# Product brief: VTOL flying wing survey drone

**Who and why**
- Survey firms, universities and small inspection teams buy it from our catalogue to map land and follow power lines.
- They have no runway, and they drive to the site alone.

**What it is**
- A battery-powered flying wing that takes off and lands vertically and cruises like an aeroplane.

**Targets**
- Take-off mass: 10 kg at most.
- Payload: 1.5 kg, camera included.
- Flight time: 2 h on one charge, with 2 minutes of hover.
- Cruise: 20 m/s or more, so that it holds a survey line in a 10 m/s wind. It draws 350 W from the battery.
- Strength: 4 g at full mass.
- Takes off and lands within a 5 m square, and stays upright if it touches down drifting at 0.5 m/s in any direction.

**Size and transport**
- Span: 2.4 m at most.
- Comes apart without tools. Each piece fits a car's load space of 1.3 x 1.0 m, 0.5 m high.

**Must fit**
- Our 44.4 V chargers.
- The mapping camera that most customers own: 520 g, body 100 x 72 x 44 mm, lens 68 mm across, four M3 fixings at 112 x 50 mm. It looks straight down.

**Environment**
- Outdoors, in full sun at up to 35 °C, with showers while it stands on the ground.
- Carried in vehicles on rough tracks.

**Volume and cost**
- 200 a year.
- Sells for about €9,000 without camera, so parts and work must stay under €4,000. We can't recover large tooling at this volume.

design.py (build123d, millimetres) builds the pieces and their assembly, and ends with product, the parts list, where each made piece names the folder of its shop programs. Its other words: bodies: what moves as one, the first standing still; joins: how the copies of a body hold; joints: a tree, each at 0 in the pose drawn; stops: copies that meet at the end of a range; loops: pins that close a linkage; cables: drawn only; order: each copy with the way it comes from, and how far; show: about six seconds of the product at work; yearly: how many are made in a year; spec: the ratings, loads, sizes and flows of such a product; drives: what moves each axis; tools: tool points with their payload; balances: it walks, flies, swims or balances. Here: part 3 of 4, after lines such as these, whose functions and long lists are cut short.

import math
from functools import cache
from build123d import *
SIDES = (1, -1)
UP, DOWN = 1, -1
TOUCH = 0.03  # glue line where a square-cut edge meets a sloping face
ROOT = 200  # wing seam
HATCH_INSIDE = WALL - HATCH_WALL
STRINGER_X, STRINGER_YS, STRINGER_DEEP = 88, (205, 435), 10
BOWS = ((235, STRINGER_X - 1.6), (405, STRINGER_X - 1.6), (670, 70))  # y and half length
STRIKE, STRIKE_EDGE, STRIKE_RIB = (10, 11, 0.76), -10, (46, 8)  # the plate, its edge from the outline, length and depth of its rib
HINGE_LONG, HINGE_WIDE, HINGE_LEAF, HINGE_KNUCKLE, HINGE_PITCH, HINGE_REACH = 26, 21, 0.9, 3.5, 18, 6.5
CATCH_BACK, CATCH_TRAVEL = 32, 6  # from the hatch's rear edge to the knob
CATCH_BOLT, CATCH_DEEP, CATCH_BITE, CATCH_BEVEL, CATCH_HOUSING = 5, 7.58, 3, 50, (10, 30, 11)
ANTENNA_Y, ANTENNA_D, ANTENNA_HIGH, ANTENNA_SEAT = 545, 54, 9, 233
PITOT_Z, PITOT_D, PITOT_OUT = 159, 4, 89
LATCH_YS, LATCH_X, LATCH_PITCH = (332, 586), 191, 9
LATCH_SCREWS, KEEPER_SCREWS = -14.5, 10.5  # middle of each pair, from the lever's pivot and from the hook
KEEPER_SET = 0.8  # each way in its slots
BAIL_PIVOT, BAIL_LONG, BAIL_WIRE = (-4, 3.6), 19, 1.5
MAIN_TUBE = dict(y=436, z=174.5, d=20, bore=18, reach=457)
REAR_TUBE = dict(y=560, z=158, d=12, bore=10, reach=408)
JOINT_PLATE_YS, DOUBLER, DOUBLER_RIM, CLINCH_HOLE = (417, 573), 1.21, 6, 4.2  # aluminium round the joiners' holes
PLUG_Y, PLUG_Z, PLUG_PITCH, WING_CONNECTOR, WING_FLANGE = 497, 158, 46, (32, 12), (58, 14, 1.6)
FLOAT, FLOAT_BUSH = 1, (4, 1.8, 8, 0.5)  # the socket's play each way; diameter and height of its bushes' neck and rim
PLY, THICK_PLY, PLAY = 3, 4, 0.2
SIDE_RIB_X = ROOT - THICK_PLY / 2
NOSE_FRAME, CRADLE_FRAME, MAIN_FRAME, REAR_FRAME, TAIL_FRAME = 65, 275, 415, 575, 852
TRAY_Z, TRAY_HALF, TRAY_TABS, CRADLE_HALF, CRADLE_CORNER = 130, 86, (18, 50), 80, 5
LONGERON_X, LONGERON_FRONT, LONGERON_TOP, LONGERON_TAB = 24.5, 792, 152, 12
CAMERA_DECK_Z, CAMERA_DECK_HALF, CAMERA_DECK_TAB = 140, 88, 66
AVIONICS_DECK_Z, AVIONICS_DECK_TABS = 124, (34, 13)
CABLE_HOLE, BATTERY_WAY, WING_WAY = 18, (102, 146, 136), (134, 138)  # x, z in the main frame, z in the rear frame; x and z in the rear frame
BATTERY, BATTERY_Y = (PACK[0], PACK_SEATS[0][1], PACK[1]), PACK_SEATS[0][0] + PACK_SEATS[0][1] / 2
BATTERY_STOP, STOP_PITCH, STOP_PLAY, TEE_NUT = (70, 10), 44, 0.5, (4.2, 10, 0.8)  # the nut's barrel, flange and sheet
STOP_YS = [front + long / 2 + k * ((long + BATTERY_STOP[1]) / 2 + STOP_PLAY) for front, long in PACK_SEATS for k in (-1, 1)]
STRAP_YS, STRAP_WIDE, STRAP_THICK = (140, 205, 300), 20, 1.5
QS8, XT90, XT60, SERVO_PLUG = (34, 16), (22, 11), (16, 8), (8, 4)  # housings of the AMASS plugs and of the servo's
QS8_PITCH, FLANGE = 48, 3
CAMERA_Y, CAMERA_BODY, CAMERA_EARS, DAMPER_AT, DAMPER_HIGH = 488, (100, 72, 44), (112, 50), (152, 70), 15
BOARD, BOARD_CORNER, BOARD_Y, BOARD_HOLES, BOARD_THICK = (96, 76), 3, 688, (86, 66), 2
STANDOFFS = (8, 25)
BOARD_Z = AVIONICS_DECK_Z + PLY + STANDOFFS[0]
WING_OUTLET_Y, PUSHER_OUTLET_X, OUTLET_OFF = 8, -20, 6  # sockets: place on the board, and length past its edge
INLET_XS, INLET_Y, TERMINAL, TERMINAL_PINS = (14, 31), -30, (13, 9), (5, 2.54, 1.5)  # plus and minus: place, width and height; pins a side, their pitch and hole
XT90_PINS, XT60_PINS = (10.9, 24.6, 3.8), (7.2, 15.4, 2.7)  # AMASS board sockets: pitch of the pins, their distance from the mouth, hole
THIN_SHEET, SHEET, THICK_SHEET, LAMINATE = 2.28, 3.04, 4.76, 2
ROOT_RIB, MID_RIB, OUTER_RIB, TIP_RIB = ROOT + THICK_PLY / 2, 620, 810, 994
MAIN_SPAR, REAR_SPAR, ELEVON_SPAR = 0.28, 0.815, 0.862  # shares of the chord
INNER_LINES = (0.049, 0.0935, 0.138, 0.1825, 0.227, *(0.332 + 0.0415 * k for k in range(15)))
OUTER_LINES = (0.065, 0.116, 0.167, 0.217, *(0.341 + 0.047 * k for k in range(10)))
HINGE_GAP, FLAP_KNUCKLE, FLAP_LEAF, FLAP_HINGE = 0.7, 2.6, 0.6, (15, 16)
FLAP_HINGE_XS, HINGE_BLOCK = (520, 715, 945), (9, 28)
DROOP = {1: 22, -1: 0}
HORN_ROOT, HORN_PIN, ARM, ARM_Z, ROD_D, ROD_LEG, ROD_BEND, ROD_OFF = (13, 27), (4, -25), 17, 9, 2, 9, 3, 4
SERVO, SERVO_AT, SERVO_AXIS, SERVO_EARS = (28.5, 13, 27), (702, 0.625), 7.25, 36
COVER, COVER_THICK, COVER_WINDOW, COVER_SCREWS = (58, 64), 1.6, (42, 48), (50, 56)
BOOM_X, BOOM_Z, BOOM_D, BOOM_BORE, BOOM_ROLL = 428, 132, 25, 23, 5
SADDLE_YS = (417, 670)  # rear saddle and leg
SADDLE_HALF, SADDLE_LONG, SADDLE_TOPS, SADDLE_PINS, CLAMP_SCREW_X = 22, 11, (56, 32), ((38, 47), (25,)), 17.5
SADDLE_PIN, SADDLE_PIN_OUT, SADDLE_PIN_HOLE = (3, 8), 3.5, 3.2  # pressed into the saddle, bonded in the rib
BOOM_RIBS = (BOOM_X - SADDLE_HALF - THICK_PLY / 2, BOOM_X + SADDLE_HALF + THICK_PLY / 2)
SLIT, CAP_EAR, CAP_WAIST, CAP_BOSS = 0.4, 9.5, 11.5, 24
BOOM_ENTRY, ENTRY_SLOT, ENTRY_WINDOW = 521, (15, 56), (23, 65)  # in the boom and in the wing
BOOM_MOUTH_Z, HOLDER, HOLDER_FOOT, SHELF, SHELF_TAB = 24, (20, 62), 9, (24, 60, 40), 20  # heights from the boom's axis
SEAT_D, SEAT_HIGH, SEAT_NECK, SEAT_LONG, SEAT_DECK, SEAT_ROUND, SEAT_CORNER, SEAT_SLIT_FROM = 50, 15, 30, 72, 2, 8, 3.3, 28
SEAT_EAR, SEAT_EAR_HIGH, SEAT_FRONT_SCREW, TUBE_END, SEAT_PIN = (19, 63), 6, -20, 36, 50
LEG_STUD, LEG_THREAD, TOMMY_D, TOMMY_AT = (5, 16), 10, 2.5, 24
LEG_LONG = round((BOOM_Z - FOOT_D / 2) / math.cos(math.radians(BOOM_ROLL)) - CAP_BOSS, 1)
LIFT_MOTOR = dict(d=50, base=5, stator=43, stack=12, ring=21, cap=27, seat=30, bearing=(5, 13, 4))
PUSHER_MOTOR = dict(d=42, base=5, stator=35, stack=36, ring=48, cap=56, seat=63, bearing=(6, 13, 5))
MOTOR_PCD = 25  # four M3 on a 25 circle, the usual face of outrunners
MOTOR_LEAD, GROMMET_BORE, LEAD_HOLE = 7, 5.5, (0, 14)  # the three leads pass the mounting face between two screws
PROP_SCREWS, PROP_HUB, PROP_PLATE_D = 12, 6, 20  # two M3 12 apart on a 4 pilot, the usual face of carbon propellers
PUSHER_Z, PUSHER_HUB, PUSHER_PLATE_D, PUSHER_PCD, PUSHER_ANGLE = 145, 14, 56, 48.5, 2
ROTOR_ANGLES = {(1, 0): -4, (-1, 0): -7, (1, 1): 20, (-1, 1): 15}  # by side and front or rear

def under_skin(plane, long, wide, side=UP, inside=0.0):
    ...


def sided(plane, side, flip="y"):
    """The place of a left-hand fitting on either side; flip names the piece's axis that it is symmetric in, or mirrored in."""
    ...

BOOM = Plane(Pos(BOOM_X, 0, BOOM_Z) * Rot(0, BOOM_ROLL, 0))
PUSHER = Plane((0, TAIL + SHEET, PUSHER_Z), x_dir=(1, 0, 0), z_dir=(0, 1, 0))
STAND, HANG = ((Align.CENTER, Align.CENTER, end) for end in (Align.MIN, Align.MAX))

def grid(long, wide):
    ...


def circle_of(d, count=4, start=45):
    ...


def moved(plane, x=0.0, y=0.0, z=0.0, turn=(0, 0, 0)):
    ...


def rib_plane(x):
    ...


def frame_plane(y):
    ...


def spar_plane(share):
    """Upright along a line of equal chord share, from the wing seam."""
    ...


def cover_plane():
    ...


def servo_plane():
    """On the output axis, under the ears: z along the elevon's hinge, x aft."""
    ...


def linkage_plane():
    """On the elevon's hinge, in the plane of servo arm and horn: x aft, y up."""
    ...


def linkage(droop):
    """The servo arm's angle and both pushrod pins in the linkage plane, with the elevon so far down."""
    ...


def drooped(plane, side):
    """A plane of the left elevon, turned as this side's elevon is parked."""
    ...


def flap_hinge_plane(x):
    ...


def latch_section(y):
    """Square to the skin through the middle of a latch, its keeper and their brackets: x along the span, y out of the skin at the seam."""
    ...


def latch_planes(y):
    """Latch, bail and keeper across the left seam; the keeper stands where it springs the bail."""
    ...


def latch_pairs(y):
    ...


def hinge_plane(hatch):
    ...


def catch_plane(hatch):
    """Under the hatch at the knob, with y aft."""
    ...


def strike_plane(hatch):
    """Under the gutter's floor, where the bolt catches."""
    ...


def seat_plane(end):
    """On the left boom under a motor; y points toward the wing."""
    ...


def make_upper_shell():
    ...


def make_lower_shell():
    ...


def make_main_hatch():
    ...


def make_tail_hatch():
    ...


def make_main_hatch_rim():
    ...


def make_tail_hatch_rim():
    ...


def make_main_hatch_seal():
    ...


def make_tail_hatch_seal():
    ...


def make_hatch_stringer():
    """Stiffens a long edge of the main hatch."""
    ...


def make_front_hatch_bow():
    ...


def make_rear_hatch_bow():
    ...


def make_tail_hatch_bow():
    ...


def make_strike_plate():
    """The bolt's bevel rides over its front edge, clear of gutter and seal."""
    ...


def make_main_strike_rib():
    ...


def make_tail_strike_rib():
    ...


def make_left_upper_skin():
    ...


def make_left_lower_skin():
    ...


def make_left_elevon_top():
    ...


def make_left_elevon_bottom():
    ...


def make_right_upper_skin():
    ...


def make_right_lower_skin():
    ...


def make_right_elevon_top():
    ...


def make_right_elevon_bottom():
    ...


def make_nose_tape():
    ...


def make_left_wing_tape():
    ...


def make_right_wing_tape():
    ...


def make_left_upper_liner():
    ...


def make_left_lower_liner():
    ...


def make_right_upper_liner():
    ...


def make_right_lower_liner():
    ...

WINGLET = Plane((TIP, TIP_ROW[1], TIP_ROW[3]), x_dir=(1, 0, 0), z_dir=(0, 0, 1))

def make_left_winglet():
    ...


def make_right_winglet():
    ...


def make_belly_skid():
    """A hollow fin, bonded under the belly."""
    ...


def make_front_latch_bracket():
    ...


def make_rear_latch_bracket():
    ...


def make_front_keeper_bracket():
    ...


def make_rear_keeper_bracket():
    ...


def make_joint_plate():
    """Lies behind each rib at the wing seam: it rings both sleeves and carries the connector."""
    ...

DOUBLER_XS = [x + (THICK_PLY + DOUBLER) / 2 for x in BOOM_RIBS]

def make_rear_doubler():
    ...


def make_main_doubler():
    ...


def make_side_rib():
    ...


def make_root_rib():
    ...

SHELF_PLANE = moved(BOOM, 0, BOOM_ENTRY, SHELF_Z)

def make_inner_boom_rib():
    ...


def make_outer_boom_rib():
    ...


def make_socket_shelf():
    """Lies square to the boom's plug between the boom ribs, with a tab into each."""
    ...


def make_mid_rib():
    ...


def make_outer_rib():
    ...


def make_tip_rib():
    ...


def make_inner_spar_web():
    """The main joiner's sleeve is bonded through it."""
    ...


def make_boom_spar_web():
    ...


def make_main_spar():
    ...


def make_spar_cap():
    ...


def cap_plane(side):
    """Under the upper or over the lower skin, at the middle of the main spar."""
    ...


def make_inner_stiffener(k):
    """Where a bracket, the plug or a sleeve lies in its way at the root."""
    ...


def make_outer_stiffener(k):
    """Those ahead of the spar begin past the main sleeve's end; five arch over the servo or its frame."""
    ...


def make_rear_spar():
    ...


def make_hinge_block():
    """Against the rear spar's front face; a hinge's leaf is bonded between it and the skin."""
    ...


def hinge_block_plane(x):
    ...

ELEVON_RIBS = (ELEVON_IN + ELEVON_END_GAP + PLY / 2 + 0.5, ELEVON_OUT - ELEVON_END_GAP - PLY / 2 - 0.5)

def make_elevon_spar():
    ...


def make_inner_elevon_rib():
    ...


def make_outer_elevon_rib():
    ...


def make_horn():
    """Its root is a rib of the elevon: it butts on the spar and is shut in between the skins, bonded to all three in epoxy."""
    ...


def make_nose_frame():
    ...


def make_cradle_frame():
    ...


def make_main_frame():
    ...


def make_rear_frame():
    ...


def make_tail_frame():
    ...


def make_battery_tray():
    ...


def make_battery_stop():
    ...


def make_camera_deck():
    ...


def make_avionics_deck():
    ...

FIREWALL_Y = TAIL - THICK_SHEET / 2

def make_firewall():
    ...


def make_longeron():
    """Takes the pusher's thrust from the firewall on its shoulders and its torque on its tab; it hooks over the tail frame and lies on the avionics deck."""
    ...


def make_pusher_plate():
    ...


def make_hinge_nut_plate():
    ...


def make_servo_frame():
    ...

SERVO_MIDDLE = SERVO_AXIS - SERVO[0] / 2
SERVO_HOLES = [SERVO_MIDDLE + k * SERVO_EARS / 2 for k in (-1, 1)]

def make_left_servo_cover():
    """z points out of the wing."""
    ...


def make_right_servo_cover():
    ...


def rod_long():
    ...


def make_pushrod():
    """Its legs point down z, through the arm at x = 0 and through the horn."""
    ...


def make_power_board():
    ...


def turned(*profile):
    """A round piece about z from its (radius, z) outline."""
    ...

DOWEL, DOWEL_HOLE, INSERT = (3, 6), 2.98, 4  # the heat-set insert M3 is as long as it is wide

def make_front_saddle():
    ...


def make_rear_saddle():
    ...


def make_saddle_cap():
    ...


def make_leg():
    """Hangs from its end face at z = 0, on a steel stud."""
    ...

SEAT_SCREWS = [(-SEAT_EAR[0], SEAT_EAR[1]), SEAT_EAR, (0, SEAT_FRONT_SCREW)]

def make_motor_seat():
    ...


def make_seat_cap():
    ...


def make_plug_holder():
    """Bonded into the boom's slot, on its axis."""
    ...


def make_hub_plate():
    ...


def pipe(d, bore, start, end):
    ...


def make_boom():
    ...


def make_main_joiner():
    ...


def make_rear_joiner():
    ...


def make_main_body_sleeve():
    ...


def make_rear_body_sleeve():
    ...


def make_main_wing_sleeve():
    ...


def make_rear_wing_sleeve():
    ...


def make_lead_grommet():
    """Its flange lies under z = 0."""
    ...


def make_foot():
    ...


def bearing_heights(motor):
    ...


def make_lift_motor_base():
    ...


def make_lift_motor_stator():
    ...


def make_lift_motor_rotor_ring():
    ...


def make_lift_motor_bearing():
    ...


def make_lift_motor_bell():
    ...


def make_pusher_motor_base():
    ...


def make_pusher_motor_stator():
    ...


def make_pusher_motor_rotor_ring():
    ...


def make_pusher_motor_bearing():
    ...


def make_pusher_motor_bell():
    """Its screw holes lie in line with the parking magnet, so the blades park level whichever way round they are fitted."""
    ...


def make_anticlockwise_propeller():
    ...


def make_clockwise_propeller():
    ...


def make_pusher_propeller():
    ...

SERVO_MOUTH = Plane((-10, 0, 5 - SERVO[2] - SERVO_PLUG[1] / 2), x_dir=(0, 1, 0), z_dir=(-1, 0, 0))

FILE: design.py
def make_servo_case():
    """Its socket lies across its inboard end."""
    long, thick, high = SERVO
    with BuildPart() as case:
        with BuildSketch(Plane.XY.offset(5 - high)):
            with Locations((SERVO_MIDDLE, 0)):
                RectangleRounded(long, thick, 1)
        extrude(amount=high)
        with BuildSketch():
            with Locations((SERVO_MIDDLE, 0)):
                RectangleRounded(SERVO_EARS + 5, thick - 2, 1)
            with Locations(*[(x, 0) for x in SERVO_HOLES]):
                Circle(1.2, mode=Mode.SUBTRACT)
        extrude(amount=2)
        Cylinder(5.5, 6.5, align=STAND)
        with Locations((0, 0, 7)):
            Hole(2.53, 6)
        add(SERVO_MOUTH.location * socket(SERVO_PLUG, 12, 0.2))
    return case.part


def make_servo_arm():
    """The output shaft with its arm along x."""
    with BuildPart() as arm:
        with BuildSketch(Plane.XY.offset(ARM_Z - 1)):
            Circle(4.2)
            with Locations((ARM, 0)):
                Circle(2.6)
            make_hull()
            with Locations((ARM, 0)):
                Circle(ROD_D / 2 + 0.05, mode=Mode.SUBTRACT)
        extrude(amount=2)
        add(turned((0, 1.1), (2.5, 1.1), (2.5, 6.6), (4, 6.6), (4, ARM_Z), (2, ARM_Z), (2, ARM_Z + 2.2), (0, ARM_Z + 2.2)))
    return arm.part


# ---------------------------------------------------------------- bought: hinges, latches, catches


def flap_leaf(way, knuckles):
    """A leaf of a pinned nylon hinge about z."""
    long, wide = FLAP_HINGE
    r, level = FLAP_KNUCKLE / 2, (FLAP_KNUCKLE - FLAP_LEAF) / 2 - TOUCH
    with BuildPart() as leaf:
        with Locations((way * (long + r + 0.3) / 2, level)):
            Box(long - r - 0.3, FLAP_LEAF, wide)
        with BuildSketch(Plane.XZ):
            with Locations((way * (long + r) / 2, 0)), GridLocations(0, wide / 2, 1, 2):
                SlotOverall(long - 7, 2.5)  # the resin runs through these, and rivets the leaf
        extrude(amount=-r, mode=Mode.SUBTRACT)
        for z, length in knuckles:
            with Locations((0, 0, z)):
                Cylinder(r, length)
                with Locations((way * 1.1, level - 0.02)):
                    Box(1.8, FLAP_LEAF - 0.04, length)
        Cylinder(0.5 if way < 0 else 0.53, wide, mode=Mode.ADD if way < 0 else Mode.SUBTRACT)
    return leaf.part


def make_elevon_hinge_wing_leaf():
    return flap_leaf(-1, ((-5.5, 5), (5.5, 5)))


def make_elevon_hinge_moving_leaf():
    return flap_leaf(1, ((0, 5.8),))


def hatch_leaf(way, knuckles):
    r = HINGE_KNUCKLE / 2
    with BuildPart() as leaf:
        with BuildSketch():
            with Locations((0, way * (HINGE_WIDE / 2 + r + 0.2) / 2)):
                RectangleRounded(HINGE_LONG, HINGE_WIDE / 2 - r - 0.2, 1.5)
            for x, length in knuckles:
                with Locations((x, way * 2)):
                    Rectangle(length, 4)
            with Locations(*[(k * HINGE_PITCH / 2, way * HINGE_REACH) for k in (-1, 1)]):
                Circle(1.4, mode=Mode.SUBTRACT)
        extrude(amount=HINGE_LEAF)
        for x, length in knuckles:
            with Locations(Location((x, 0, r + 0.02), (0, 90, 0))):
                Cylinder(r, length)
        with Locations(Location((0, 0, r + 0.02), (0, 90, 0))):
            Cylinder(0.8 if way < 0 else 0.83, HINGE_LONG - 4, mode=Mode.ADD if way < 0 else Mode.SUBTRACT)
    return leaf.part


def make_hatch_hinge_fixed_leaf():
    return hatch_leaf(-1, ((-7.5, 7), (7.5, 7)))


def make_hatch_hinge_moving_leaf():
    return hatch_leaf(1, ((0, 7.8),))

def make_catch_housing():
    """Bedded under the hatch all round its slot, so that it is a closed cup."""
    wide, long, deep = CATCH_HOUSING
    with BuildPart() as housing:
        with Locations((0, 5, 0)):
            Box(wide, long, deep, align=HANG)
        fillet(housing.edges().filter_by(Axis.Y).group_by(Axis.Z)[0], 4)
        with BuildSketch(Plane.XZ.offset(9)):
            with Locations((0, -CATCH_DEEP)):
                Circle(CATCH_BOLT / 2 + 0.05)
        extrude(amount=-long, mode=Mode.SUBTRACT)
        with BuildSketch():
            with Locations((0, -CATCH_TRAVEL / 2)):
                SlotCenterToCenter(CATCH_TRAVEL, 2.64, rotation=90)
        extrude(amount=-CATCH_DEEP, mode=Mode.SUBTRACT)
    return housing.part


def make_catch_bolt():
    """Its bevel is 3.9 long and it bites 3, so the strike plate meets the bevel and the hatch snaps shut."""
    tip, top = CATCH_BACK + STRIKE_EDGE + CATCH_BITE, CATCH_BOLT / 2 - CATCH_DEEP
    with BuildPart() as bolt:
        with BuildSketch(Plane.XZ.offset(2.5)):
            with Locations((0, -CATCH_DEEP)):
                Circle(CATCH_BOLT / 2)
        extrude(amount=-tip - 2.5)
        with Locations(Location((0, tip, top - 0.3), (CATCH_BEVEL, 0, 0))):
            Box(2 * CATCH_BOLT, 4 * CATCH_BOLT, CATCH_BOLT, align=HANG, mode=Mode.SUBTRACT)
        add(turned((0, -CATCH_DEEP), (1.3, -CATCH_DEEP), (1.3, 2), (1.7, 2.5), (1.7, 8), (1.2, 8.5), (0, 8.5)))
    return bolt.part


LEVER_PIVOT, LEVER_WIDE, LEVER_TOP, LATCH_SHEET, KEEPER_SHEET = 5, 10, 8.8, 0.8, 1.2
TONGUE_X, TONGUE, TONGUE_BARB = -24.6, (0.5, 4), 0.7  # the safety catch: its back, thickness and width


def make_latch_base():
    """The lever's pivot stands over the origin, and x points to the wing. Its sprung tongue hooks over the shut lever."""
    wide, hook = LEVER_WIDE - 2 * LATCH_SHEET - 0.2, LEVER_TOP + 0.05
    with BuildPart() as base:
        with BuildSketch(Plane.XZ):
            with Locations((TONGUE_X, 0)):
                Rectangle(3 - TONGUE_X, LATCH_SHEET, align=(Align.MIN, Align.MIN))
            with Locations((0, LEVER_PIVOT / 2 + 1.3)):
                RectangleRounded(5, LEVER_PIVOT + 2.2, 1)
        extrude(amount=wide / 2, both=True)
        with BuildSketch(Plane.XZ * Pos(TONGUE_X, 0)):
            Polygon((0, 0), (TONGUE[0], 0), (TONGUE[0], hook + 1.6), (0, hook + 1.6), (-TONGUE_BARB, hook + 0.2), (-TONGUE_BARB, hook), (0, hook), align=None)
        extrude(amount=TONGUE[1] / 2, both=True)
        with Locations((0, 0, LATCH_SHEET)):
            Box(8, wide - 2 * LATCH_SHEET, 10, align=STAND, mode=Mode.SUBTRACT)
        with Locations(Location((0, 0, LEVER_PIVOT), (90, 0, 0))):
            Cylinder(1, LEVER_WIDE + 1)
        with Locations(*[(LATCH_SCREWS + k * LATCH_PITCH / 2, 0) for k in (-1, 1)]):
            Hole(1.4)
    return base.part


def make_latch_lever():
    """Shut past dead centre: the bail's pivot lies under the lever's."""
    top = LEVER_TOP
    with BuildPart() as lever:
        with BuildSketch(Plane.XZ):
            Polygon((3.5, 3), (3.5, top - 1.5), (2, top), (-26, top), (-34, top + 2), (-34, top + 1.2), (-26, top - LATCH_SHEET), (-22, 4), (-6, 1.6), (2, 1.6), align=None)
        extrude(amount=LEVER_WIDE / 2, both=True)
        with Locations((-10, 0, top - LATCH_SHEET)):
            Box(34, LEVER_WIDE - 2 * LATCH_SHEET, 10, align=HANG, mode=Mode.SUBTRACT)
        with Locations((TONGUE_X - 0.1, 0, top)):
            Box(TONGUE[0] + TONGUE_BARB + 0.5, TONGUE[1] + 0.4, 4, align=(Align.MIN, Align.CENTER, Align.CENTER), mode=Mode.SUBTRACT)
        for at, d in (((0, 0, LEVER_PIVOT), 2), ((BAIL_PIVOT[0], 0, BAIL_PIVOT[1]), BAIL_WIRE)):
            with Locations(Location(at, (90, 0, 0))):
                Cylinder(d / 2 + 0.02, 2 * LEVER_WIDE, mode=Mode.SUBTRACT)
        with Locations(*[(LATCH_SCREWS + k * LATCH_PITCH / 2, 0) for k in (-1, 1)]):
            Hole(2.6)  # for the key
    return lever.part


def make_latch_bail():
    half, tip = LEVER_WIDE / 2 + BAIL_WIRE, LEVER_WIDE / 2 - LATCH_SHEET
    with BuildPart() as bail:
        with BuildLine():
            path = FilletPolyline((0, -tip), (0, -half), (BAIL_LONG, -half), (BAIL_LONG, half), (0, half), (0, tip), radius=BAIL_WIRE)
        with BuildSketch(Plane.XZ.offset(tip)):
            Circle(BAIL_WIRE / 2)
        sweep(path=path)
    return bail.part


def make_latch_keeper():
    """The bail bears on the hook at x = 0. It is set in its slots so that the shut bail stays sprung; dead centre adds 0.2."""
    with BuildPart() as keeper:
        with BuildSketch():
            with Locations((9.5, 0)):
                RectangleRounded(19, 10, 2)
            with Locations(*[(KEEPER_SCREWS + k * LATCH_PITCH / 2, 0) for k in (-1, 1)]):
                SlotCenterToCenter(2 * KEEPER_SET, 2.7, mode=Mode.SUBTRACT)
        extrude(amount=KEEPER_SHEET)
        with BuildSketch(Plane.XZ):
            Polygon((1, 0), (1, KEEPER_SHEET), (0, KEEPER_SHEET + 0.3), (0, 4.3), (0.6, 4.7), (1.6, 4.7), (1.6, 5.8), (0, 5.8), (-KEEPER_SHEET, 4.8), (-KEEPER_SHEET, 0.8), (-0.4, 0), align=None)
        extrude(amount=3.5, both=True)
    return keeper.part


# ---------------------------------------------------------------- bought: electrics and payload


def case(wide, long, high, corner=2.0, edge=0.8):
    """A housing that stands on z = 0."""
    with BuildPart() as box:
        with BuildSketch():
            RectangleRounded(wide, long, corner)
        extrude(amount=high)
        chamfer(box.edges().group_by(Axis.Z)[-1], edge)
    return box.part


LIFT_ESC, PUSHER_ESC, REGULATOR = (18, 46, 11), (33, 58, 16), (33, 55, 13)
AUTOPILOT, RADIO, RECEIVER, AIRSPEED, FOAM = (44, 76, 15), (23, 52, 11), (18, 40, 9), (22, 26, 11), 3


def make_battery():
    return case(*BATTERY, 6, 3)


def make_battery_strap():
    """Round battery and tray, whose underside is z = 0."""
    high = PLY + BATTERY[2]
    with BuildPart() as strap:
        with BuildSketch(Plane.XZ):
            with Locations((0, high / 2)):
                RectangleRounded(BATTERY[0] + 2 * STRAP_THICK, high + 2 * STRAP_THICK, 2)
                Rectangle(BATTERY[0], high, mode=Mode.SUBTRACT)
        extrude(amount=STRAP_WIDE / 2, both=True)
    return strap.part


def make_lift_speed_controller():
    return case(*LIFT_ESC)


def make_pusher_speed_controller():
    with BuildPart() as esc:
        add(case(*PUSHER_ESC))
        with Locations((0, 0, PUSHER_ESC[2])):
            with GridLocations(4, 1, 7, 1):
                Box(2, PUSHER_ESC[1], 4, align=HANG, mode=Mode.SUBTRACT)
    return esc.part


def make_servo_regulator():
    return case(*REGULATOR)


def make_autopilot():
    with BuildPart() as unit:
        add(case(*AUTOPILOT, 4, 1.5))
        with Locations((0, 0, AUTOPILOT[2])):
            with GridLocations(22, 12, 2, 5):
                Box(10, 4, 4, align=HANG, mode=Mode.SUBTRACT)  # JST GH sockets
    return unit.part


def make_autopilot_foam():
    with BuildPart() as pad:
        with BuildSketch():
            RectangleRounded(AUTOPILOT[0] - 4, AUTOPILOT[1] - 4, 3)
        extrude(amount=FOAM)
    return pad.part


def make_telemetry_radio():
    return case(*RADIO)


def make_receiver():
    return case(*RECEIVER)


def make_airspeed_sensor():
    with BuildPart() as sensor:
        add(case(*AIRSPEED))
        with BuildSketch(Plane.XZ):
            with Locations((-3, 7), (3, 7)):
                Circle(1.2)
        extrude(amount=AIRSPEED[1] / 2 + 5)
    return sensor.part


def make_satellite_antenna():
    with BuildPart() as puck:
        Cylinder(ANTENNA_D / 2, ANTENNA_HIGH, align=STAND)
        fillet(puck.edges().group_by(Axis.Z)[-1], 3)
        chamfer(puck.edges().group_by(Axis.Z)[0], 1)
    return puck.part


PITOT_BACK = NOSE_FRAME + 16


def make_pitot_tube():
    """z points forward from the nose; total pressure leaves at the end, static pressure at the side."""
    r = PITOT_D / 2
    with BuildPart() as tube:
        add(turned((0.6, PITOT_OUT), (1.1, PITOT_OUT), (r, PITOT_OUT - 5), (r, 6 - PITOT_BACK), (1.2, 6 - PITOT_BACK), (1.2, -PITOT_BACK), (0.6, -PITOT_BACK)))
        with Locations(Location((1.5, 0, 9 - PITOT_BACK), (0, 90, 0))):
            Cylinder(1.2, 7, align=STAND)
    return tube.part


def make_camera():
    """Its ears' top is z = 0."""
    wide, long, high = CAMERA_BODY
    with BuildPart() as camera:
        with Locations((0, 0, -18)):
            add(case(wide, long, high, 5, 2))
        with BuildSketch():
            RectangleRounded(CAMERA_EARS[0] + 10, CAMERA_EARS[1] + 12, 4)
            with Locations(*grid(*CAMERA_EARS)):
                Circle(1.7, mode=Mode.SUBTRACT)
        extrude(amount=-3)
        add(turned((0, -18), (31, -18), (31, -24), (34, -24), (34, -60), (32, -63), (25, -63), (23, -59), (0, -58)))
    return camera.part


def make_damper():
    with BuildPart() as damper:
        add(turned((0, 0), (5, 0), (5, 2), (4.2, DAMPER_HIGH / 2), (5, DAMPER_HIGH - 2), (5, DAMPER_HIGH), (0, DAMPER_HIGH)))
        Hole(1.5, 4.5)
        with Locations(Location((0, 0, DAMPER_HIGH))):
            Hole(1.5, 4.5)
        Cylinder(1.5, 4.5, align=STAND, mode=Mode.SUBTRACT)
    return damper.part


def keyed(size, less=0.0):
    """A connector's section: two corners are cut, so that it mates one way only."""
    with BuildSketch() as shape:
        Rectangle(size[0] - less, size[1] - less)
        chamfer(shape.vertices().group_by(Axis.X)[-1], size[1] / 4 - 0.3 * less)
    return shape.sketch


MATE, SHROUD, GRIP = 7, 2.4, 0.04  # depth of mating, both walls of the shroud, and how tight the plug sits


def socket(size, long, lead_in=0.4):
    """Its mouth is z = 0 and looks up."""
    with BuildPart() as body:
        extrude(keyed(size), amount=-long)
        extrude(keyed(size, SHROUD), amount=-MATE, mode=Mode.SUBTRACT)
        chamfer(body.faces().sort_by(Axis.Z)[-1].inner_wires()[0].edges(), lead_in)
    return body.part


def plug(size, long, lead_in=0.5):
    with BuildPart() as body:
        extrude(keyed(size), amount=long)
        extrude(keyed(size, SHROUD - GRIP), amount=0.2 - MATE)
        chamfer(body.edges().group_by(Axis.Z)[0], lead_in)
    return body.part


def flange(size, plate, z, pitch, hole):
    """Round a connector of this size, from z up; plate is its length, width and thickness."""
    with BuildPart() as ears:
        with BuildSketch(Plane.XY.offset(z)):
            RectangleRounded(*plate[:2], 3)
            add(keyed(size, SHROUD / 2), mode=Mode.SUBTRACT)
            with Locations((-pitch / 2, 0), (pitch / 2, 0)):
                Circle(hole / 2, mode=Mode.SUBTRACT)
        extrude(amount=plate[2])
    return ears.part


PLUG_LONG, QS8_LONG = 14, 18


def make_wing_socket():
    """Floats on two bushes, and its lead-ins take more than that play, so the joiners alone guide and carry the wing."""
    with BuildPart() as body:
        add(socket(WING_CONNECTOR, PLUG_LONG, 0.7))
        add(flange(WING_CONNECTOR, WING_FLANGE, -THICK_PLY, PLUG_PITCH, FLOAT_BUSH[0] + 2 * FLOAT))
    return body.part


def make_float_bush():
    neck, high, rim, thick = FLOAT_BUSH
    return turned((1.55, 0), (neck / 2, 0), (neck / 2, high), (rim / 2, high), (rim / 2, high + thick), (1.55, high + thick))


def make_wing_plug():
    """Like the socket, it is screwed on from the seam, and comes out there on the loom's loop, which lies over the boom."""
    with BuildPart() as body:
        add(plug(WING_CONNECTOR, PLUG_LONG, 1.2))
        add(flange(WING_CONNECTOR, WING_FLANGE, THICK_PLY - WING_FLANGE[2], PLUG_PITCH, 3.2))
    return body.part


def make_battery_socket():
    with BuildPart() as body:
        add(socket(QS8, QS8_LONG))
        add(flange(QS8, (QS8_PITCH + 8, QS8[1] + 4, FLANGE), -FLANGE, QS8_PITCH, 3))  # M3 inserts
    return body.part


def make_battery_plug():
    return plug(QS8, QS8_LONG)


TERMINAL_THREAD, LUG_THICK, LUG_REACH, LUG_BARREL = 7.5, 1.5, 22, 8


def make_board_inlet():
    """Its pins aren't drawn"""
    with BuildPart() as block:
        add(case(TERMINAL[0], *TERMINAL, 0.8, 0.4))
        with Locations((0, 0, TERMINAL[1])):
            Hole(2.5, TERMINAL_THREAD)  # M5
    return block.part


def make_ring_lug():
    """Its barrel points forward."""
    with BuildPart() as lug:
        with BuildSketch():
            Circle(5)
            Rectangle(LUG_BARREL - 1, LUG_REACH - 8, align=(Align.CENTER, Align.MAX))
            Circle(2.65, mode=Mode.SUBTRACT)
        extrude(amount=LUG_THICK)
        with BuildSketch(Plane.XZ.offset(LUG_REACH)):
            with Locations((0, LUG_BARREL / 2 - 0.5)):
                Circle(LUG_BARREL / 2)
        extrude(amount=-12)
    return lug.part


def make_terminal_boot():
    """Grips a terminal, and roofs its screw and its lug's barrel."""
    wall, foot, roof = 1.2, 4, TERMINAL[1] + LUG_BARREL - 0.3
    with BuildPart() as boot:
        for grow, top, mode in ((wall, roof + wall, Mode.ADD), (0, roof, Mode.SUBTRACT)):
            with BuildSketch(Plane.XY.offset(foot)):
                RectangleRounded(*[TERMINAL[0] - 0.1 + 2 * grow] * 2, 0.8 + grow)
            extrude(amount=top - foot, mode=mode)
            with BuildSketch(Plane.XY.offset(TERMINAL[1] - 1)):
                Rectangle(LUG_BARREL + 0.2 + 2 * grow, LUG_REACH, align=(Align.CENTER, Align.MAX))
            extrude(amount=top - TERMINAL[1] + 1, mode=mode)
    return boot.part


def make_wing_outlet():
    return socket(XT90, XT90_PINS[1] + 1)


def make_wing_outlet_plug():
    return plug(XT90, PLUG_LONG)


def make_board_outlet():
    return socket(XT60, XT60_PINS[1] + 1)


def make_outlet_plug():
    return plug(XT60, PLUG_LONG - 4)


def make_boom_socket():
    """The same as at the wing seam; it comes out through the wing's window, on the loom's loop."""
    return make_wing_socket()


def make_boom_plug():
    return make_wing_plug()


def make_servo_plug():
    return plug(SERVO_PLUG, 6, 0.2)


# ---------------------------------------------------------------- standard parts


def screw(d, long, head, high, key, edge):
    """A socket screw on the face that its head bears on."""
    with BuildPart() as body:
        Cylinder(head / 2, high, align=STAND)
        fillet(body.edges().group_by(Axis.Z)[-1], edge)
        add(turned((0, 0), (d / 2, 0), (d / 2, 0.12 * d - long), (0.38 * d, -long), (0, -long)))
        with BuildSketch(Plane.XY.offset(high)):
            RegularPolygon(key / 2, 6, major_radius=False)
        extrude(amount=-0.55 * high, mode=Mode.SUBTRACT)
    return body.part


@cache
def make_cap_screw(d, long):
    return screw(d, long, {3: 5.5, 4: 7}[d], d, {3: 2.5, 4: 3}[d], 0.1 * d)


@cache
def make_button_screw(d, long):
    head, high, key = {2.5: (4.7, 1.4, 1.5), 3: (5.7, 1.65, 2), 5: (9.5, 2.75, 3)}[d]
    return screw(d, long, head, high, key, high - 0.3)


@cache
def make_tapping_screw():
    with BuildPart() as body:
        add(turned((0, 1.8), (1.4, 1.8), (2.1, 1), (2.1, 0), (1.1, 0), (1.1, -4.7), (0.2, -6.5), (0, -6.5)))
        with Locations((0, 0, 1.8)):
            Box(2.2, 0.5, 1, align=HANG, mode=Mode.SUBTRACT)
            Box(0.5, 2.2, 1, align=HANG, mode=Mode.SUBTRACT)
    return body.part


def hexagon(flats, high, thread):
    with BuildPart() as body:
        with BuildSketch():
            RegularPolygon(flats / 2, 6, major_radius=False)
            Circle(thread / 2, mode=Mode.SUBTRACT)
        extrude(amount=high)
    return body.part


def make_pushrod_nut():
    with BuildPart() as nut:
        add(hexagon(4, 1.6, 2))
        add(turned((1, 1.6), (1.9, 1.6), (1.6, 2.2), (1, 2.2)))
    return nut.part


def make_short_standoff():
    return hexagon(5.5, STANDOFFS[0], 3)


def make_long_standoff():
    with BuildPart() as post:
        add(hexagon(5.5, STANDOFFS[1], 3))
        add(turned((0, -6), (1.5, -6), (1.5, STANDOFFS[1] - 7), (0, STANDOFFS[1] - 7)))
    return post.part


def make_leg_stud():
    d, long = LEG_STUD
    return turned((0, 0), (d / 2, 0), (d / 2, 0.6 - long), (d / 2 - 0.6, -long), (0, -long))


def make_dowel(d, long):
    return turned((0, 0), (d / 2 - 0.3, 0), (d / 2, 0.3), (d / 2, long - 0.3), (d / 2 - 0.3, long), (0, long))


def make_tee_nut():
    """Its flange stands on z = 0; the prongs aren't drawn"""
    barrel, flange_, sheet = TEE_NUT
    return turned((1.5, -PLY), (barrel / 2, -PLY), (barrel / 2, 0), (flange_ / 2, 0), (flange_ / 2, sheet), (1.5, sheet))


def make_insert():
    return pipe(INSERT, 3, -INSERT, 0)


def make_clinch_nut():
    return turned((1.5, -0.9), (CLINCH_HOLE / 2, -0.9), (CLINCH_HOLE / 2, 0), (3.15, 0), (3.15, 1.5), (1.5, 1.5))


# ---------------------------------------------------------------- where each copy stands

HERE = Location()
OVER = (180, 0, 0)
ROTORS = [(side, end) for side in SIDES for end in (0, 1)]  # front left, rear left, front right, rear right
CLOCKWISE, ANTICLOCKWISE = (0, 3), (1, 2)
DECK_TOP = AVIONICS_DECK_Z + PLY
BOARD_TOP = BOARD_Z + BOARD_THICK
UPPER_DECK_Z = BOARD_TOP + STANDOFFS[1]
AUTOPILOT_Z = UPPER_DECK_Z + LAMINATE + FOAM
CAMERA_Z = CAMERA_DECK_Z + PLY + DAMPER_HIGH
RADIO_X, RECEIVER_X, REGULATOR_AT, PUSHER_ESC_Y, AIRSPEED_AT = 36, -35, (22, 760), 819, (-22, NOSE_FRAME + 15)
NOSE = Plane((0, 0, PITOT_Z), x_dir=(1, 0, 0), z_dir=(0, -1, 0))
BATTERY_MOUTH = Plane((BATTERY_WAY[0], MAIN_FRAME - PLY / 2 - FLANGE, BATTERY_WAY[1]), x_dir=(0, 0, 1), z_dir=(0, -1, 0))
WING_MOUTH = Plane((ROOT, PLUG_Y, PLUG_Z), x_dir=(0, 1, 0), z_dir=(1, 0, 0))
PUSHER_ROTOR = moved(PUSHER, turn=(0, 0, PUSHER_ANGLE))
PUSHER_FACE = PUSHER_MOTOR["seat"] + PUSHER_HUB


def placed(piece, places):
    return [place * piece for place in places]


def spots(place, points, z=0.0, turn=(0, 0, 0)):
    return [place * Pos(x, y, z) * Rot(*turn) for x, y in points]


def pair(pitch):
    return [(-pitch / 2, 0), (pitch / 2, 0)]


def both(*planes, flip="y"):
    """Places of left-hand fittings, then of their twins on the right."""
    return [sided(plane, side, flip) for side in SIDES for plane in planes]


def on_elevon(plane, side, flip="z"):
    return sided(drooped(plane, side), side, flip)


def on_tube(tube, side=1):
    return Plane((0, tube["y"], tube["z"]), z_dir=(side, 0, 0)).location


def board_mouth(x, y, way, size):
    """A connector that lies on the board at its edge x, y and opens that way."""
    out = Vector(way)
    return Plane(Vector(x, BOARD_Y + y, BOARD_TOP + size[1] / 2) + out * OUTLET_OFF, x_dir=Vector(0, 0, 1).cross(out), z_dir=out)


INLETS = [Pos(x, BOARD_Y + INLET_Y, BOARD_TOP) for x in INLET_XS]
OUTLETS = [*(board_mouth(side * BOARD[0] / 2, WING_OUTLET_Y, (side, 0, 0), XT90) for side in SIDES), board_mouth(PUSHER_OUTLET_X, BOARD[1] / 2, (0, 1, 0), XT60)]
SEATS = both(seat_plane(0), seat_plane(1), flip="x")
MOTORS = [seat * Pos(0, 0, SEAT_HIGH) for seat in SEATS]
BELLS = [motor * Rot(0, 0, ROTOR_ANGLES[rotor]) for motor, rotor in zip(MOTORS, ROTORS)]
PROPELLERS = [bell * Pos(0, 0, LIFT_MOTOR["seat"]) for bell in BELLS]
LIFT_ESCS = [seat * Pos(0, TUBE_END - 3 - LIFT_ESC[1] / 2, SEAT_DECK - SEAT_HIGH) for seat in SEATS]
SADDLES = [Plane((BOOM_X, y, BOOM_Z)) for y in SADDLE_YS]
CLAMPS = both(*(moved(BOOM, 0, y) for y in SADDLE_YS), flip="x")
PINS = both(*(moved(plane, k * (SADDLE_HALF + SADDLE_PIN_OUT), 0, z, (0, -90 * k, 0)) for plane, zs in zip(SADDLES, SADDLE_PINS) for z in zs for k in (-1, 1)))
BOOM_MOUTH = Plane(BOOM.from_local_coords((0, BOOM_ENTRY, BOOM_MOUTH_Z)), x_dir=(0, 1, 0), z_dir=-BOOM.z_dir)
CONNECTOR_SCREWS = (FLOAT_BUSH[1] + FLOAT_BUSH[3] - THICK_PLY, (0, 0, 0)), (THICK_PLY - WING_FLANGE[2], OVER)  # of the socket and of the plug
BEHIND_SEAM = (-THICK_PLY - DOUBLER, OVER), (THICK_PLY + DOUBLER, (0, 0, 0))  # the joint plates' backs, in the body and in the wing
LATCHES, BAILS, KEEPERS = (both(*(latch_planes(y)[k] for y in LATCH_YS)) for k in range(3))
LATCH_PAIRS, KEEPER_PAIRS = ([latch_pairs(y)[k] for y in LATCH_YS] for k in range(2))
FRONT_BRACKETS, REAR_BRACKETS = (both(latch_section(y), flip="z") for y in LATCH_YS)
HINGE_PAIRS = [moved(hinge_plane(hatch), 0, leaf * HINGE_REACH) for hatch in (0, 1) for leaf in (-1, 1)]


def on_linkage(side, of):
    """The place of the servo's arm or of the pushrod."""
    angle, arm, horn = linkage(DROOP[side])
    if of == "arm":
        return sided(moved(moved(linkage_plane(), arm.X, arm.Y, -ARM_Z, (0, 0, angle)), -ARM), side)
    return sided(moved(linkage_plane(), arm.X, arm.Y, 0, (0, 0, math.degrees(math.atan2(horn.Y - arm.Y, horn.X - arm.X)))), side)


if __name__ == "__main__":
    cap, button, tapping = make_cap_screw, make_button_screw, make_tapping_screw()
    assembly = Compound(children=[
        HERE * make_lower_shell(),  # Lower shell-1
        HERE * make_upper_shell(),  # Upper shell-1
        HERE * make_nose_tape(),  # Nose tape-1
        HERE * make_belly_skid(),  # Belly skid-1
        *placed(make_side_rib(), both(rib_plane(SIDE_RIB_X), flip="z")),  # Side rib
        frame_plane(NOSE_FRAME).location * make_nose_frame(),  # Nose frame-1
        frame_plane(CRADLE_FRAME).location * make_cradle_frame(),  # Cradle frame-1
        frame_plane(MAIN_FRAME).location * make_main_frame(),  # Main frame-1
        frame_plane(REAR_FRAME).location * make_rear_frame(),  # Rear frame-1
        frame_plane(TAIL_FRAME).location * make_tail_frame(),  # Tail frame-1
        frame_plane(FIREWALL_Y).location * make_firewall(),  # Firewall-1
        *placed(make_longeron(), both(rib_plane(LONGERON_X), flip="z")),  # Longeron
        Pos(0, 0, TRAY_Z) * make_battery_tray(),  # Battery tray-1
        *placed(make_tee_nut(), [*(at for y in STOP_YS for at in spots(Pos(0, y), pair(STOP_PITCH), TRAY_Z, OVER)), *(at for place in both(BOOM_MOUTH) for at in spots(place, pair(PLUG_PITCH), -THICK_PLY - PLY, OVER))]),  # Tee nut
        *placed(make_battery_stop(), [Pos(0, y, TRAY_Z + PLY) for y in STOP_YS[:2]]),  # Battery stop
        *placed(button(3, 8), [at for y in STOP_YS[:2] for at in spots(Pos(0, y), pair(STOP_PITCH), TRAY_Z + PLY + THICK_PLY)]),  # Stop screw, locking patch
        Pos(0, 0, CAMERA_DECK_Z) * make_camera_deck(),  # Camera deck-1
        Pos(0, 0, AVIONICS_DECK_Z) * make_avionics_deck(),  # Avionics deck-1
        *placed(make_joint_plate(), [at for k in (-1, 1) for at in both(rib_plane(ROOT + k * (THICK_PLY + DOUBLER / 2)), flip="z")]),  # Joint plate
        *placed(make_clinch_nut(), [at for z, turn in BEHIND_SEAM for place in both(WING_MOUTH) for at in spots(place, pair(PLUG_PITCH), z, turn)]),  # Clinch nut
        on_tube(MAIN_TUBE) * make_main_body_sleeve(),  # Main body sleeve-1
        on_tube(REAR_TUBE) * make_rear_body_sleeve(),  # Rear body sleeve-1
        on_tube(MAIN_TUBE) * make_main_joiner(),  # Main joiner-1
        on_tube(REAR_TUBE) * make_rear_joiner(),  # Rear joiner-1

        HERE * make_main_hatch(),  # Main hatch-1
        HERE * make_tail_hatch(),  # Tail hatch-1
        HERE * make_main_hatch_rim(),  # Main hatch rim-1
        HERE * make_tail_hatch_rim(),  # Tail hatch rim-1
        HERE * make_main_hatch_seal(),  # Main hatch seal-1
        HERE * make_tail_hatch_seal(),  # Tail hatch seal-1
        *placed(make_hatch_stringer(), both(rib_plane(STRINGER_X), flip="z")),  # Hatch stringer
        frame_plane(BOWS[0][0]).location * make_front_hatch_bow(),  # Front hatch bow-1
        frame_plane(BOWS[1][0]).location * make_rear_hatch_bow(),  # Rear hatch bow-1
        frame_plane(BOWS[2][0]).location * make_tail_hatch_bow(),  # Tail hatch bow-1
        rib_plane(0).location * make_main_strike_rib(),  # Main strike rib-1
        rib_plane(0).location * make_tail_strike_rib(),  # Tail strike rib-1
        *placed(make_strike_plate(), [strike_plane(k).location for k in (0, 1)]),  # Strike plate
        *placed(make_hatch_hinge_fixed_leaf(), [hinge_plane(k).location for k in (0, 1)]),  # Hatch hinge fixed leaf
        *placed(make_hatch_hinge_moving_leaf(), [hinge_plane(k).location for k in (0, 1)]),  # Hatch hinge moving leaf
        *placed(make_hinge_nut_plate(), [under_skin(plane, HINGE_PITCH + 8, 8, UP, HATCH_INSIDE * (k % 2)).location for k, plane in enumerate(HINGE_PAIRS)]),  # Hinge nut plate
        *placed(button(2.5, 5), [at for plane in HINGE_PAIRS for at in spots(plane.location, pair(HINGE_PITCH), HINGE_LEAF)]),  # Hinge screw, locking patch
        *placed(make_catch_housing(), [catch_plane(k).location for k in (0, 1)]),  # Catch housing
        *placed(make_catch_bolt(), [catch_plane(k).location for k in (0, 1)]),  # Catch bolt

        *placed(make_latch_base(), LATCHES),  # Latch base
        *placed(make_latch_lever(), LATCHES),  # Latch lever
        *placed(make_latch_bail(), BAILS),  # Latch bail
        *placed(make_latch_keeper(), KEEPERS),  # Latch keeper
        *placed(make_front_latch_bracket(), FRONT_BRACKETS),  # Front latch bracket
        *placed(make_rear_latch_bracket(), REAR_BRACKETS),  # Rear latch bracket
        *placed(make_front_keeper_bracket(), FRONT_BRACKETS),  # Front keeper bracket
        *placed(make_rear_keeper_bracket(), REAR_BRACKETS),  # Rear keeper bracket
        *placed(button(2.5, 6), [at for row, z in ((LATCH_PAIRS, LATCH_SHEET), (KEEPER_PAIRS, KEEPER_SHEET)) for place in both(*row) for at in spots(place, pair(LATCH_PITCH), z)]),  # Latch screw, locking patch

        HERE * make_left_upper_skin(),  # Left upper skin-1
        HERE * make_left_lower_skin(),  # Left lower skin-1
        HERE * make_left_wing_tape(),  # Left wing tape-1
        HERE * make_left_upper_liner(),  # Left upper liner-1
        HERE * make_left_lower_liner(),  # Left lower liner-1
        WINGLET.location * make_left_winglet(),  # Left winglet-1
        HERE * make_right_upper_skin(),  # Right upper skin-1
        HERE * make_right_lower_skin(),  # Right lower skin-1
        HERE * make_right_wing_tape(),  # Right wing tape-1
        HERE * make_right_upper_liner(),  # Right upper liner-1
        HERE * make_right_lower_liner(),  # Right lower liner-1
        sided(WINGLET, -1, "x") * make_right_winglet(),  # Right winglet-1
        *placed(make_root_rib(), both(rib_plane(ROOT_RIB), flip="z")),  # Root rib
        *placed(make_inner_boom_rib(), both(rib_plane(BOOM_RIBS[0]), flip="z")),  # Inner boom rib
        *placed(make_outer_boom_rib(), both(rib_plane(BOOM_RIBS[1]), flip="z")),  # Outer boom rib
        *placed(make_mid_rib(), both(rib_plane(MID_RIB), flip="z")),  # Mid rib
        *placed(make_outer_rib(), both(rib_plane(OUTER_RIB), flip="z")),  # Outer rib
        *placed(make_tip_rib(), both(rib_plane(TIP_RIB), flip="z")),  # Tip rib
        *placed(make_rear_doubler(), both(rib_plane(DOUBLER_XS[0]), flip="z")),  # Rear doubler
        *placed(make_main_doubler(), both(rib_plane(DOUBLER_XS[1]), flip="z")),  # Main doubler
        *placed(make_inner_spar_web(), both(spar_plane(MAIN_SPAR), flip="z")),  # Inner spar web
        *placed(make_boom_spar_web(), both(spar_plane(MAIN_SPAR), flip="z")),  # Boom spar web
        *placed(make_main_spar(), both(spar_plane(MAIN_SPAR), flip="z")),  # Main spar
        *placed(make_spar_cap(), both(cap_plane(UP), cap_plane(DOWN))),  # Spar cap
        *placed(make_inner_stiffener(0), both(spar_plane(INNER_LINES[0]), flip="z")),  # Inner stiffener A
        *placed(make_inner_stiffener(1), both(spar_plane(INNER_LINES[1]), flip="z")),  # Inner stiffener B
        *placed(make_inner_stiffener(2), both(spar_plane(INNER_LINES[2]), flip="z")),  # Inner stiffener C
        *placed(make_inner_stiffener(3), both(spar_plane(INNER_LINES[3]), flip="z")),  # Inner stiffener D
        *placed(make_inner_stiffener(4), both(spar_plane(INNER_LINES[4]), flip="z")),  # Inner stiffener E
        *placed(make_inner_stiffener(5), both(spar_plane(INNER_LINES[5]), flip="z")),  # Inner stiffener F

        *placed(make_inner_stiffener(6), both(spar_plane(INNER_LINES[6]), flip="z")),  # Inner stiffener G
        *placed(make_inner_stiffener(7), both(spar_plane(INNER_LINES[7]), flip="z")),  # Inner stiffener H
        *placed(make_inner_stiffener(8), both(spar_plane(INNER_LINES[8]), flip="z")),  # Inner stiffener I
        *placed(make_inner_stiffener(9), both(spar_plane(INNER_LINES[9]), flip="z")),  # Inner stiffener J
        *placed(make_inner_stiffener(10), both(spar_plane(INNER_LINES[10]), flip="z")),  # Inner stiffener K
        *placed(make_inner_stiffener(11), both(spar_plane(INNER_LINES[11]), flip="z")),  # Inner stiffener L
        *placed(make_inner_stiffener(12), both(spar_plane(INNER_LINES[12]), flip="z")),  # Inner stiffener M
        *placed(make_inner_stiffener(13), both(spar_plane(INNER_LINES[13]), flip="z")),  # Inner stiffener N
        *placed(make_inner_stiffener(14), both(spar_plane(INNER_LINES[14]), flip="z")),  # Inner stiffener O
        *placed(make_inner_stiffener(15), both(spar_plane(INNER_LINES[15]), flip="z")),  # Inner stiffener P
        *placed(make_inner_stiffener(16), both(spar_plane(INNER_LINES[16]), flip="z")),  # Inner stiffener Q
        *placed(make_inner_stiffener(17), both(spar_plane(INNER_LINES[17]), flip="z")),  # Inner stiffener R
        *placed(make_inner_stiffener(18), both(spar_plane(INNER_LINES[18]), flip="z")),  # Inner stiffener S
        *placed(make_inner_stiffener(19), both(spar_plane(INNER_LINES[19]), flip="z")),  # Inner stiffener T
        *placed(make_outer_stiffener(0), both(spar_plane(OUTER_LINES[0]), flip="z")),  # Outer stiffener A
        *placed(make_outer_stiffener(1), both(spar_plane(OUTER_LINES[1]), flip="z")),  # Outer stiffener B
        *placed(make_outer_stiffener(2), both(spar_plane(OUTER_LINES[2]), flip="z")),  # Outer stiffener C
        *placed(make_outer_stiffener(3), both(spar_plane(OUTER_LINES[3]), flip="z")),  # Outer stiffener D
        *placed(make_outer_stiffener(4), both(spar_plane(OUTER_LINES[4]), flip="z")),  # Outer stiffener E
        *placed(make_outer_stiffener(5), both(spar_plane(OUTER_LINES[5]), flip="z")),  # Outer stiffener F
        *placed(make_outer_stiffener(6), both(spar_plane(OUTER_LINES[6]), flip="z")),  # Outer stiffener G
        *placed(make_outer_stiffener(7), both(spar_plane(OUTER_LINES[7]), flip="z")),  # Outer stiffener H
        *placed(make_outer_stiffener(8), both(spar_plane(OUTER_LINES[8]), flip="z")),  # Outer stiffener I
        *placed(make_outer_stiffener(9), both(spar_plane(OUTER_LINES[9]), flip="z")),  # Outer stiffener J
        *placed(make_outer_stiffener(10), both(spar_plane(OUTER_LINES[10]), flip="z")),  # Outer stiffener K
        *placed(make_outer_stiffener(11), both(spar_plane(OUTER_LINES[11]), flip="z")),  # Outer stiffener L
        *placed(make_outer_stiffener(12), both(spar_plane(OUTER_LINES[12]), flip="z")),  # Outer stiffener M
        *placed(make_outer_stiffener(13), both(spar_plane(OUTER_LINES[13]), flip="z")),  # Outer stiffener N
        *placed(make_rear_spar(), both(spar_plane(REAR_SPAR), flip="z")),  # Rear spar
        *placed(make_hinge_block(), both(*map(hinge_block_plane, FLAP_HINGE_XS))),  # Hinge block
        *placed(make_main_wing_sleeve(), [on_tube(MAIN_TUBE, side) for side in SIDES]),  # Main wing sleeve
        *placed(make_rear_wing_sleeve(), [on_tube(REAR_TUBE, side) for side in SIDES]),  # Rear wing sleeve

        on_elevon(Plane.XY, 1, "x") * make_left_elevon_top(),  # Left elevon top-1
        on_elevon(Plane.XY, 1, "x") * make_left_elevon_bottom(),  # Left elevon bottom-1
        on_elevon(Plane.XY, -1, "x") * make_right_elevon_top(),  # Right elevon top-1
        on_elevon(Plane.XY, -1, "x") * make_right_elevon_bottom(),  # Right elevon bottom-1
        *placed(make_elevon_spar(), [on_elevon(spar_plane(ELEVON_SPAR), side) for side in SIDES]),  # Elevon spar
        *placed(make_inner_elevon_rib(), [on_elevon(rib_plane(ELEVON_RIBS[0]), side) for side in SIDES]),  # Inner elevon rib
        *placed(make_outer_elevon_rib(), [on_elevon(rib_plane(ELEVON_RIBS[1]), side) for side in SIDES]),  # Outer elevon rib
        *placed(make_horn(), [on_elevon(linkage_plane(), side) for side in SIDES]),  # Horn
        *placed(make_elevon_hinge_wing_leaf(), both(*map(flap_hinge_plane, FLAP_HINGE_XS), flip="z")),  # Elevon hinge wing leaf
        *placed(make_elevon_hinge_moving_leaf(), [on_elevon(flap_hinge_plane(x), side) for side in SIDES for x in FLAP_HINGE_XS]),  # Elevon hinge moving leaf
        *placed(make_servo_frame(), both(under_skin(cover_plane(), *COVER, DOWN))),  # Servo frame
        sided(cover_plane(), 1, "x") * make_left_servo_cover(),  # Left servo cover-1
        sided(cover_plane(), -1, "x") * make_right_servo_cover(),  # Right servo cover-1
        *placed(button(2.5, 5), [at for place in both(cover_plane()) for at in spots(place, grid(*COVER_SCREWS), COVER_THICK)]),  # Cover screw, locking patch
        *placed(make_servo_case(), both(servo_plane())),  # Servo case
        *placed(make_servo_arm(), [on_linkage(side, "arm") for side in SIDES]),  # Servo arm
        *placed(tapping, [at for place in both(servo_plane()) for at in spots(place, [(x, 0) for x in SERVO_HOLES], 2)]),  # Servo screw
        *placed(make_servo_plug(), [at * SERVO_MOUTH.location for at in both(servo_plane())]),  # Servo plug
        *placed(make_pushrod(), [on_linkage(side, "rod") for side in SIDES]),  # Pushrod
        *placed(make_pushrod_nut(), [at for side in SIDES for at in spots(on_linkage(side, "rod"), [(0, 0), (rod_long(), 0)], -LAMINATE / 2 - 0.1, OVER)]),  # Pushrod nut

        *placed(make_boom(), both(BOOM, flip="x")),  # Boom
        *placed(make_plug_holder(), both(moved(BOOM, 0, BOOM_ENTRY), flip="x")),  # Plug holder
        *placed(make_insert(), [at for place in both(BOOM_MOUTH) for at in spots(place, pair(PLUG_PITCH), THICK_PLY, OVER)]),  # Insert
        *placed(make_socket_shelf(), both(SHELF_PLANE)),  # Socket shelf
        *placed(make_front_saddle(), both(SADDLES[0])),  # Front saddle
        *placed(make_rear_saddle(), both(SADDLES[1])),  # Rear saddle
        *placed(make_dowel(*SADDLE_PIN), PINS),  # Saddle pin
        *placed(make_boom_socket(), both(BOOM_MOUTH)),  # Boom socket
        *placed(make_boom_plug(), both(BOOM_MOUTH)),  # Boom plug
        *placed(button(3, 6), [at for z, turn in CONNECTOR_SCREWS for place in both(BOOM_MOUTH) for at in spots(place, pair(PLUG_PITCH), z, turn)]),  # Boom connector screw, thread lock
        *placed(make_dowel(*DOWEL), [*(at * Pos(0, 0, BOOM_BORE / 2 - 0.5) for at in CLAMPS[::2]), *(at * Pos(0, SEAT_PIN, SEAT_HIGH - DOWEL[1]) for at in SEATS)]),  # Dowel
        *placed(make_saddle_cap(), CLAMPS),  # Saddle cap
        *placed(cap(4, 16), [at for place in CLAMPS for at in spots(place, pair(2 * CLAMP_SCREW_X), -CAP_EAR, OVER)]),  # Clamp screw, thread lock
        *placed(make_leg(), [at * Pos(0, 0, -CAP_BOSS) for at in CLAMPS]),  # Leg
        *placed(make_leg_stud(), [at * Pos(0, 0, LEG_STUD[1] / 2 - CAP_BOSS) for at in CLAMPS]),  # Leg stud, thread lock
        *placed(make_foot(), [at * Pos(0, 0, -CAP_BOSS - LEG_LONG) for at in CLAMPS]),  # Foot
        *placed(make_motor_seat(), SEATS),  # Motor seat
        *placed(make_seat_cap(), [at * Rot(0, 180, 0) for at in SEATS]),  # Seat cap
        *placed(cap(3, 12), [at for seat in SEATS for at in spots(seat, SEAT_SCREWS, -SEAT_EAR_HIGH, OVER)]),  # Seat screw, thread lock
        *placed(make_lead_grommet(), [*(motor * Pos(*LEAD_HOLE, -SEAT_DECK) for motor in MOTORS), PUSHER.location * Pos(*LEAD_HOLE, -SHEET)]),  # Lead grommet
        *placed(make_lift_speed_controller(), LIFT_ESCS),  # Lift speed controller

        *placed(make_lift_motor_base(), MOTORS),  # Lift motor base
        *placed(make_lift_motor_stator(), MOTORS),  # Lift motor stator
        *placed(make_lift_motor_bearing(), [at * Pos(0, 0, z) for at in MOTORS for z in bearing_heights(LIFT_MOTOR)]),  # Lift motor bearing
        *placed(make_lift_motor_bell(), BELLS),  # Lift motor bell
        *placed(make_lift_motor_rotor_ring(), BELLS),  # Lift motor rotor ring
        *placed(cap(3, 6), [at for motor in MOTORS for at in spots(motor, circle_of(MOTOR_PCD), -SEAT_DECK, OVER)]),  # Lift motor screw, thread lock
        *placed(make_clockwise_propeller(), [PROPELLERS[k] for k in CLOCKWISE]),  # Clockwise propeller
        *placed(make_anticlockwise_propeller(), [PROPELLERS[k] for k in ANTICLOCKWISE]),  # Anticlockwise propeller
        *placed(make_hub_plate(), [*(at * Pos(0, 0, PROP_HUB) for at in PROPELLERS), PUSHER_ROTOR.offset(PUSHER_FACE).location]),  # Hub plate
        *placed(button(3, 12), [at for hub in PROPELLERS for at in spots(hub, pair(PROP_SCREWS), PROP_HUB + THIN_SHEET)]),  # Hub screw, thread lock

        PUSHER.offset(-SHEET).location * make_pusher_plate(),  # Pusher plate-1
        *placed(cap(3, 8), spots(PUSHER.location, circle_of(PUSHER_PCD))),  # Firewall screw, thread lock
        PUSHER.location * make_pusher_motor_base(),  # Pusher motor base-1
        PUSHER.location * make_pusher_motor_stator(),  # Pusher motor stator-1
        *placed(make_pusher_motor_bearing(), [PUSHER.offset(z).location for z in bearing_heights(PUSHER_MOTOR)]),  # Pusher motor bearing
        PUSHER_ROTOR.location * make_pusher_motor_bell(),  # Pusher motor bell-1
        PUSHER_ROTOR.location * make_pusher_motor_rotor_ring(),  # Pusher motor rotor ring-1
        *placed(cap(3, 8), spots(PUSHER.location, circle_of(MOTOR_PCD), -SHEET, OVER)),  # Pusher motor screw, thread lock
        moved(PUSHER_ROTOR, z=PUSHER_FACE, turn=OVER).location * make_pusher_propeller(),  # Pusher propeller-1
        *placed(button(3, 20), spots(PUSHER_ROTOR.location, pair(PROP_SCREWS), PUSHER_FACE + THIN_SHEET)),  # Pusher hub screw, thread lock
        Pos(0, PUSHER_ESC_Y, DECK_TOP) * make_pusher_speed_controller(),  # Pusher speed controller-1

        Pos(0, BATTERY_Y, TRAY_Z + PLY) * make_battery(),  # Battery-1
        *placed(make_battery_strap(), [Pos(0, y, TRAY_Z) for y in STRAP_YS[1:]]),  # Battery strap
        BATTERY_MOUTH.location * make_battery_socket(),  # Battery socket-1
        BATTERY_MOUTH.location * make_battery_plug(),  # Battery plug-1
        *placed(button(3, 8), spots(BATTERY_MOUTH.location, pair(QS8_PITCH), -FLANGE - PLY, OVER)),  # Connector screw, thread lock
        *placed(make_wing_socket(), both(WING_MOUTH)),  # Wing socket
        *placed(make_wing_plug(), both(WING_MOUTH)),  # Wing plug
        *placed(make_float_bush(), [at for place in (*both(WING_MOUTH), *both(BOOM_MOUTH)) for at in spots(place, pair(PLUG_PITCH), -THICK_PLY)]),  # Float bush
        *placed(button(3, 6), [at for z, turn in CONNECTOR_SCREWS for place in both(WING_MOUTH) for at in spots(place, pair(PLUG_PITCH), z, turn)]),  # Wing connector screw, thread lock

        Pos(0, BOARD_Y, BOARD_Z) * make_power_board(),  # Power board-1
        *placed(make_board_inlet(), INLETS),  # Board inlet
        *placed(make_ring_lug(), [at * Pos(0, 0, TERMINAL[1]) for at in INLETS]),  # Ring lug
        *placed(button(5, 8), [at * Pos(0, 0, TERMINAL[1] + LUG_THICK) for at in INLETS]),  # Terminal screw, locking patch
        *placed(make_terminal_boot(), INLETS),  # Terminal boot
        *placed(make_wing_outlet(), [mouth.location for mouth in OUTLETS[:2]]),  # Wing outlet
        *placed(make_wing_outlet_plug(), [mouth.location for mouth in OUTLETS[:2]]),  # Wing outlet plug
        OUTLETS[2].location * make_board_outlet(),  # Board outlet-1
        OUTLETS[2].location * make_outlet_plug(),  # Outlet plug-1
        *placed(make_short_standoff(), spots(Pos(0, BOARD_Y), grid(*BOARD_HOLES), DECK_TOP)),  # Short standoff
        *placed(make_long_standoff(), spots(Pos(0, BOARD_Y), grid(*BOARD_HOLES), BOARD_TOP)),  # Long standoff
